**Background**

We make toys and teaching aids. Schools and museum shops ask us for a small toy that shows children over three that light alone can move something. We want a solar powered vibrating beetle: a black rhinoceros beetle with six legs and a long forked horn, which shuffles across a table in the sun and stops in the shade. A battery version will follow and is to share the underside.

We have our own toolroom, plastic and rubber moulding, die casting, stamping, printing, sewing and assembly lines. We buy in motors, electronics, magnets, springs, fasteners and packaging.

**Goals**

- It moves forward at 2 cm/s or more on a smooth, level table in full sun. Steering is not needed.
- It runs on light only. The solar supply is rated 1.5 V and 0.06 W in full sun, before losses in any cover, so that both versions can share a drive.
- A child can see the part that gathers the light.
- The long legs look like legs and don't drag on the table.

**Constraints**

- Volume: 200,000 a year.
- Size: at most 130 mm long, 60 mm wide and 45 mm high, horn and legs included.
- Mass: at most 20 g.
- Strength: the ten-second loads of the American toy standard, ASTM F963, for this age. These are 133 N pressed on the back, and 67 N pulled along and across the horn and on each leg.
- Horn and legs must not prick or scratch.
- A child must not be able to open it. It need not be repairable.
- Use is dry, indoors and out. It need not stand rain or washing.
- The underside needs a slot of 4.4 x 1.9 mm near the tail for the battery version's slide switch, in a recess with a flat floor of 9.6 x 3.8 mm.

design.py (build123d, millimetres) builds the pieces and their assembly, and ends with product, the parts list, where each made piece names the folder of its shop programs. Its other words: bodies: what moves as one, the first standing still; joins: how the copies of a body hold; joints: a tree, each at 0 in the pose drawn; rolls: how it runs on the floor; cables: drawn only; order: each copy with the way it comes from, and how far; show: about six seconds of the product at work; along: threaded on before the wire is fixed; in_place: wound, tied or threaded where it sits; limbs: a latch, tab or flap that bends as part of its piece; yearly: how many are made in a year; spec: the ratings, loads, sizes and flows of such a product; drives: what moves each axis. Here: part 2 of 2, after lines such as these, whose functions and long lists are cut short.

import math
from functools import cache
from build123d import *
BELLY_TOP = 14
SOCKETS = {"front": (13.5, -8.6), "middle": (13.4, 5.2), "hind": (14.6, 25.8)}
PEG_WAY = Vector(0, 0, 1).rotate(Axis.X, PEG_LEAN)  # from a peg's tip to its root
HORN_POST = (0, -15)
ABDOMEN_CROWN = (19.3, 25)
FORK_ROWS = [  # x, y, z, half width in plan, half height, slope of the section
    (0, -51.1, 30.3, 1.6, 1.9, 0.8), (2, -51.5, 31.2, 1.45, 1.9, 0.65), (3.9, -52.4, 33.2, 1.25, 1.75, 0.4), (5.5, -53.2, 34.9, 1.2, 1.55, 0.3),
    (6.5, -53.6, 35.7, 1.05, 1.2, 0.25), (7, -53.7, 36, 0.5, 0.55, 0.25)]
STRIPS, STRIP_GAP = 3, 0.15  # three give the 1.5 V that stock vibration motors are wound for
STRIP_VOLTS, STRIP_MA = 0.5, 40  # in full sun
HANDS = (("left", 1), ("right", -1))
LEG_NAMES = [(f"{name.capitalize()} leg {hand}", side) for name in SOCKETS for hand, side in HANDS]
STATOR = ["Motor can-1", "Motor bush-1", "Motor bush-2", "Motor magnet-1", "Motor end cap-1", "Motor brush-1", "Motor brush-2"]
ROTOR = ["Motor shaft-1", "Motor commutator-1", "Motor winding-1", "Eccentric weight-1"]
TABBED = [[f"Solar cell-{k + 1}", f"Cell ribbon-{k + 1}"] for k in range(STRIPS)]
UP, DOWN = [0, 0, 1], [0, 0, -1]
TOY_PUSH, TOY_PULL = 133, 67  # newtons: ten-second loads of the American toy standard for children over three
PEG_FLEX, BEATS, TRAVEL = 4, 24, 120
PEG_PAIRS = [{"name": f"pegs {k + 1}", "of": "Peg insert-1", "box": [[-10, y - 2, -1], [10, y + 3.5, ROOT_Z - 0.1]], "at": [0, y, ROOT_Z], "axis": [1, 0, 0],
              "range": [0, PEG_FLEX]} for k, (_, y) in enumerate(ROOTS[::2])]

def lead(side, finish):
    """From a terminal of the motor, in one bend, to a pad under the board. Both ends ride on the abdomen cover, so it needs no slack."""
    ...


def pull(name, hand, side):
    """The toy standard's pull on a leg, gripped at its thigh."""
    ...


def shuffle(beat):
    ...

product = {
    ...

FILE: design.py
    # No gearing. 0.54 g at 0.9 mm off the axis and 9000 rpm pull with 0.43 N, three times the toy's weight.
    # Backed by the ribs, the ten pegs make 9 N/mm sliding and 19 stuck: the body bounces at 120 to 180 Hz, in step with the weight's 150, and lifts off on every turn
    "drives": [{"joint": "motor", "by": ["Motor can-1", "Motor shaft-1"], "rated": 0.00002, "peak": 0.000037, "speed": 54000}],
    # One rail: behind the window the three strips in series give 1.5 V and 35 mA in full sun. Their backs and ribbons are soldered to the board, which links each
    # strip's ribbon to the next one's back. Its two pads feed the motor (25 mA running) directly, through the red and the blue lead.
    # There is no battery, driver, brake, sensor or switch: shade stops it
    "cables": [lead(1, "red plastic"), lead(-1, "blue plastic")],
    "order": [
        {"put": ["Belly shell-1"]},
        *[{"put": [f"{name}-1"], "from": [side, 0, 0], "travel": 12} for name, side in LEG_NAMES],
        {"put": ["Peg insert-1"], "from": list(PEG_WAY), "travel": 22},
        # The back is built, wired and tested under a lamp as one unit, so no lead joins it to the belly
        {"group": "back", "steps": [
            {"put": ["Abdomen cover-1"]},
            {"group": "panel", "steps": [
                {"put": ["Panel board-1"]},
                *[{"put": strip, "from": UP, "travel": 5} for strip in TABBED],
                {"put": ["Epoxy coat-1"], "in_place": "poured"}]},
            {"put": ["@panel"], "from": UP, "travel": 10},
            # The cover lies on its back while the motor goes in and its leads are soldered to the level pads
            {"put": STATOR + ROTOR, "from": DOWN, "travel": 15},
            {"put": ["Lead relief-1"], "in_place": "poured"},
            {"put": ["Window-1"], "from": UP, "travel": 10}]},
        {"put": ["@back"], "from": UP, "travel": 15},
        {"put": ["Horn-1"], "from": UP, "travel": 12},
        {"put": ["Thorax cover-1"], "from": UP, "travel": 20},
    ],
    "rolls": {"along": [0, -1, 0], "wheels": []},
    "limbs": PEG_PAIRS,
    "show": [shuffle(k) for k in range(1, BEATS + 1)],
    "spec": {"size": [52, 115, 37], "grams": 14, "volts": STRIPS * STRIP_VOLTS, "watts": 0.06, "loads": [
        {"on": "Window-1", "newtons": TOY_PUSH, "way": [0, 0, -1], "at": [0, *ABDOMEN_CROWN]},
        {"on": "Horn-1", "newtons": TOY_PULL, "way": [0, FORK_ROWS[0][1] - HORN_POST[1], FORK_ROWS[0][2] - BELLY_TOP], "at": list(FORK_ROWS[0][:3])},
        {"on": "Horn-1", "newtons": TOY_PULL, "way": [1, 0, 0], "at": list(FORK_ROWS[0][:3])},
        *[pull(name, hand, side) for name in SOCKETS for hand, side in HANDS]]},
}
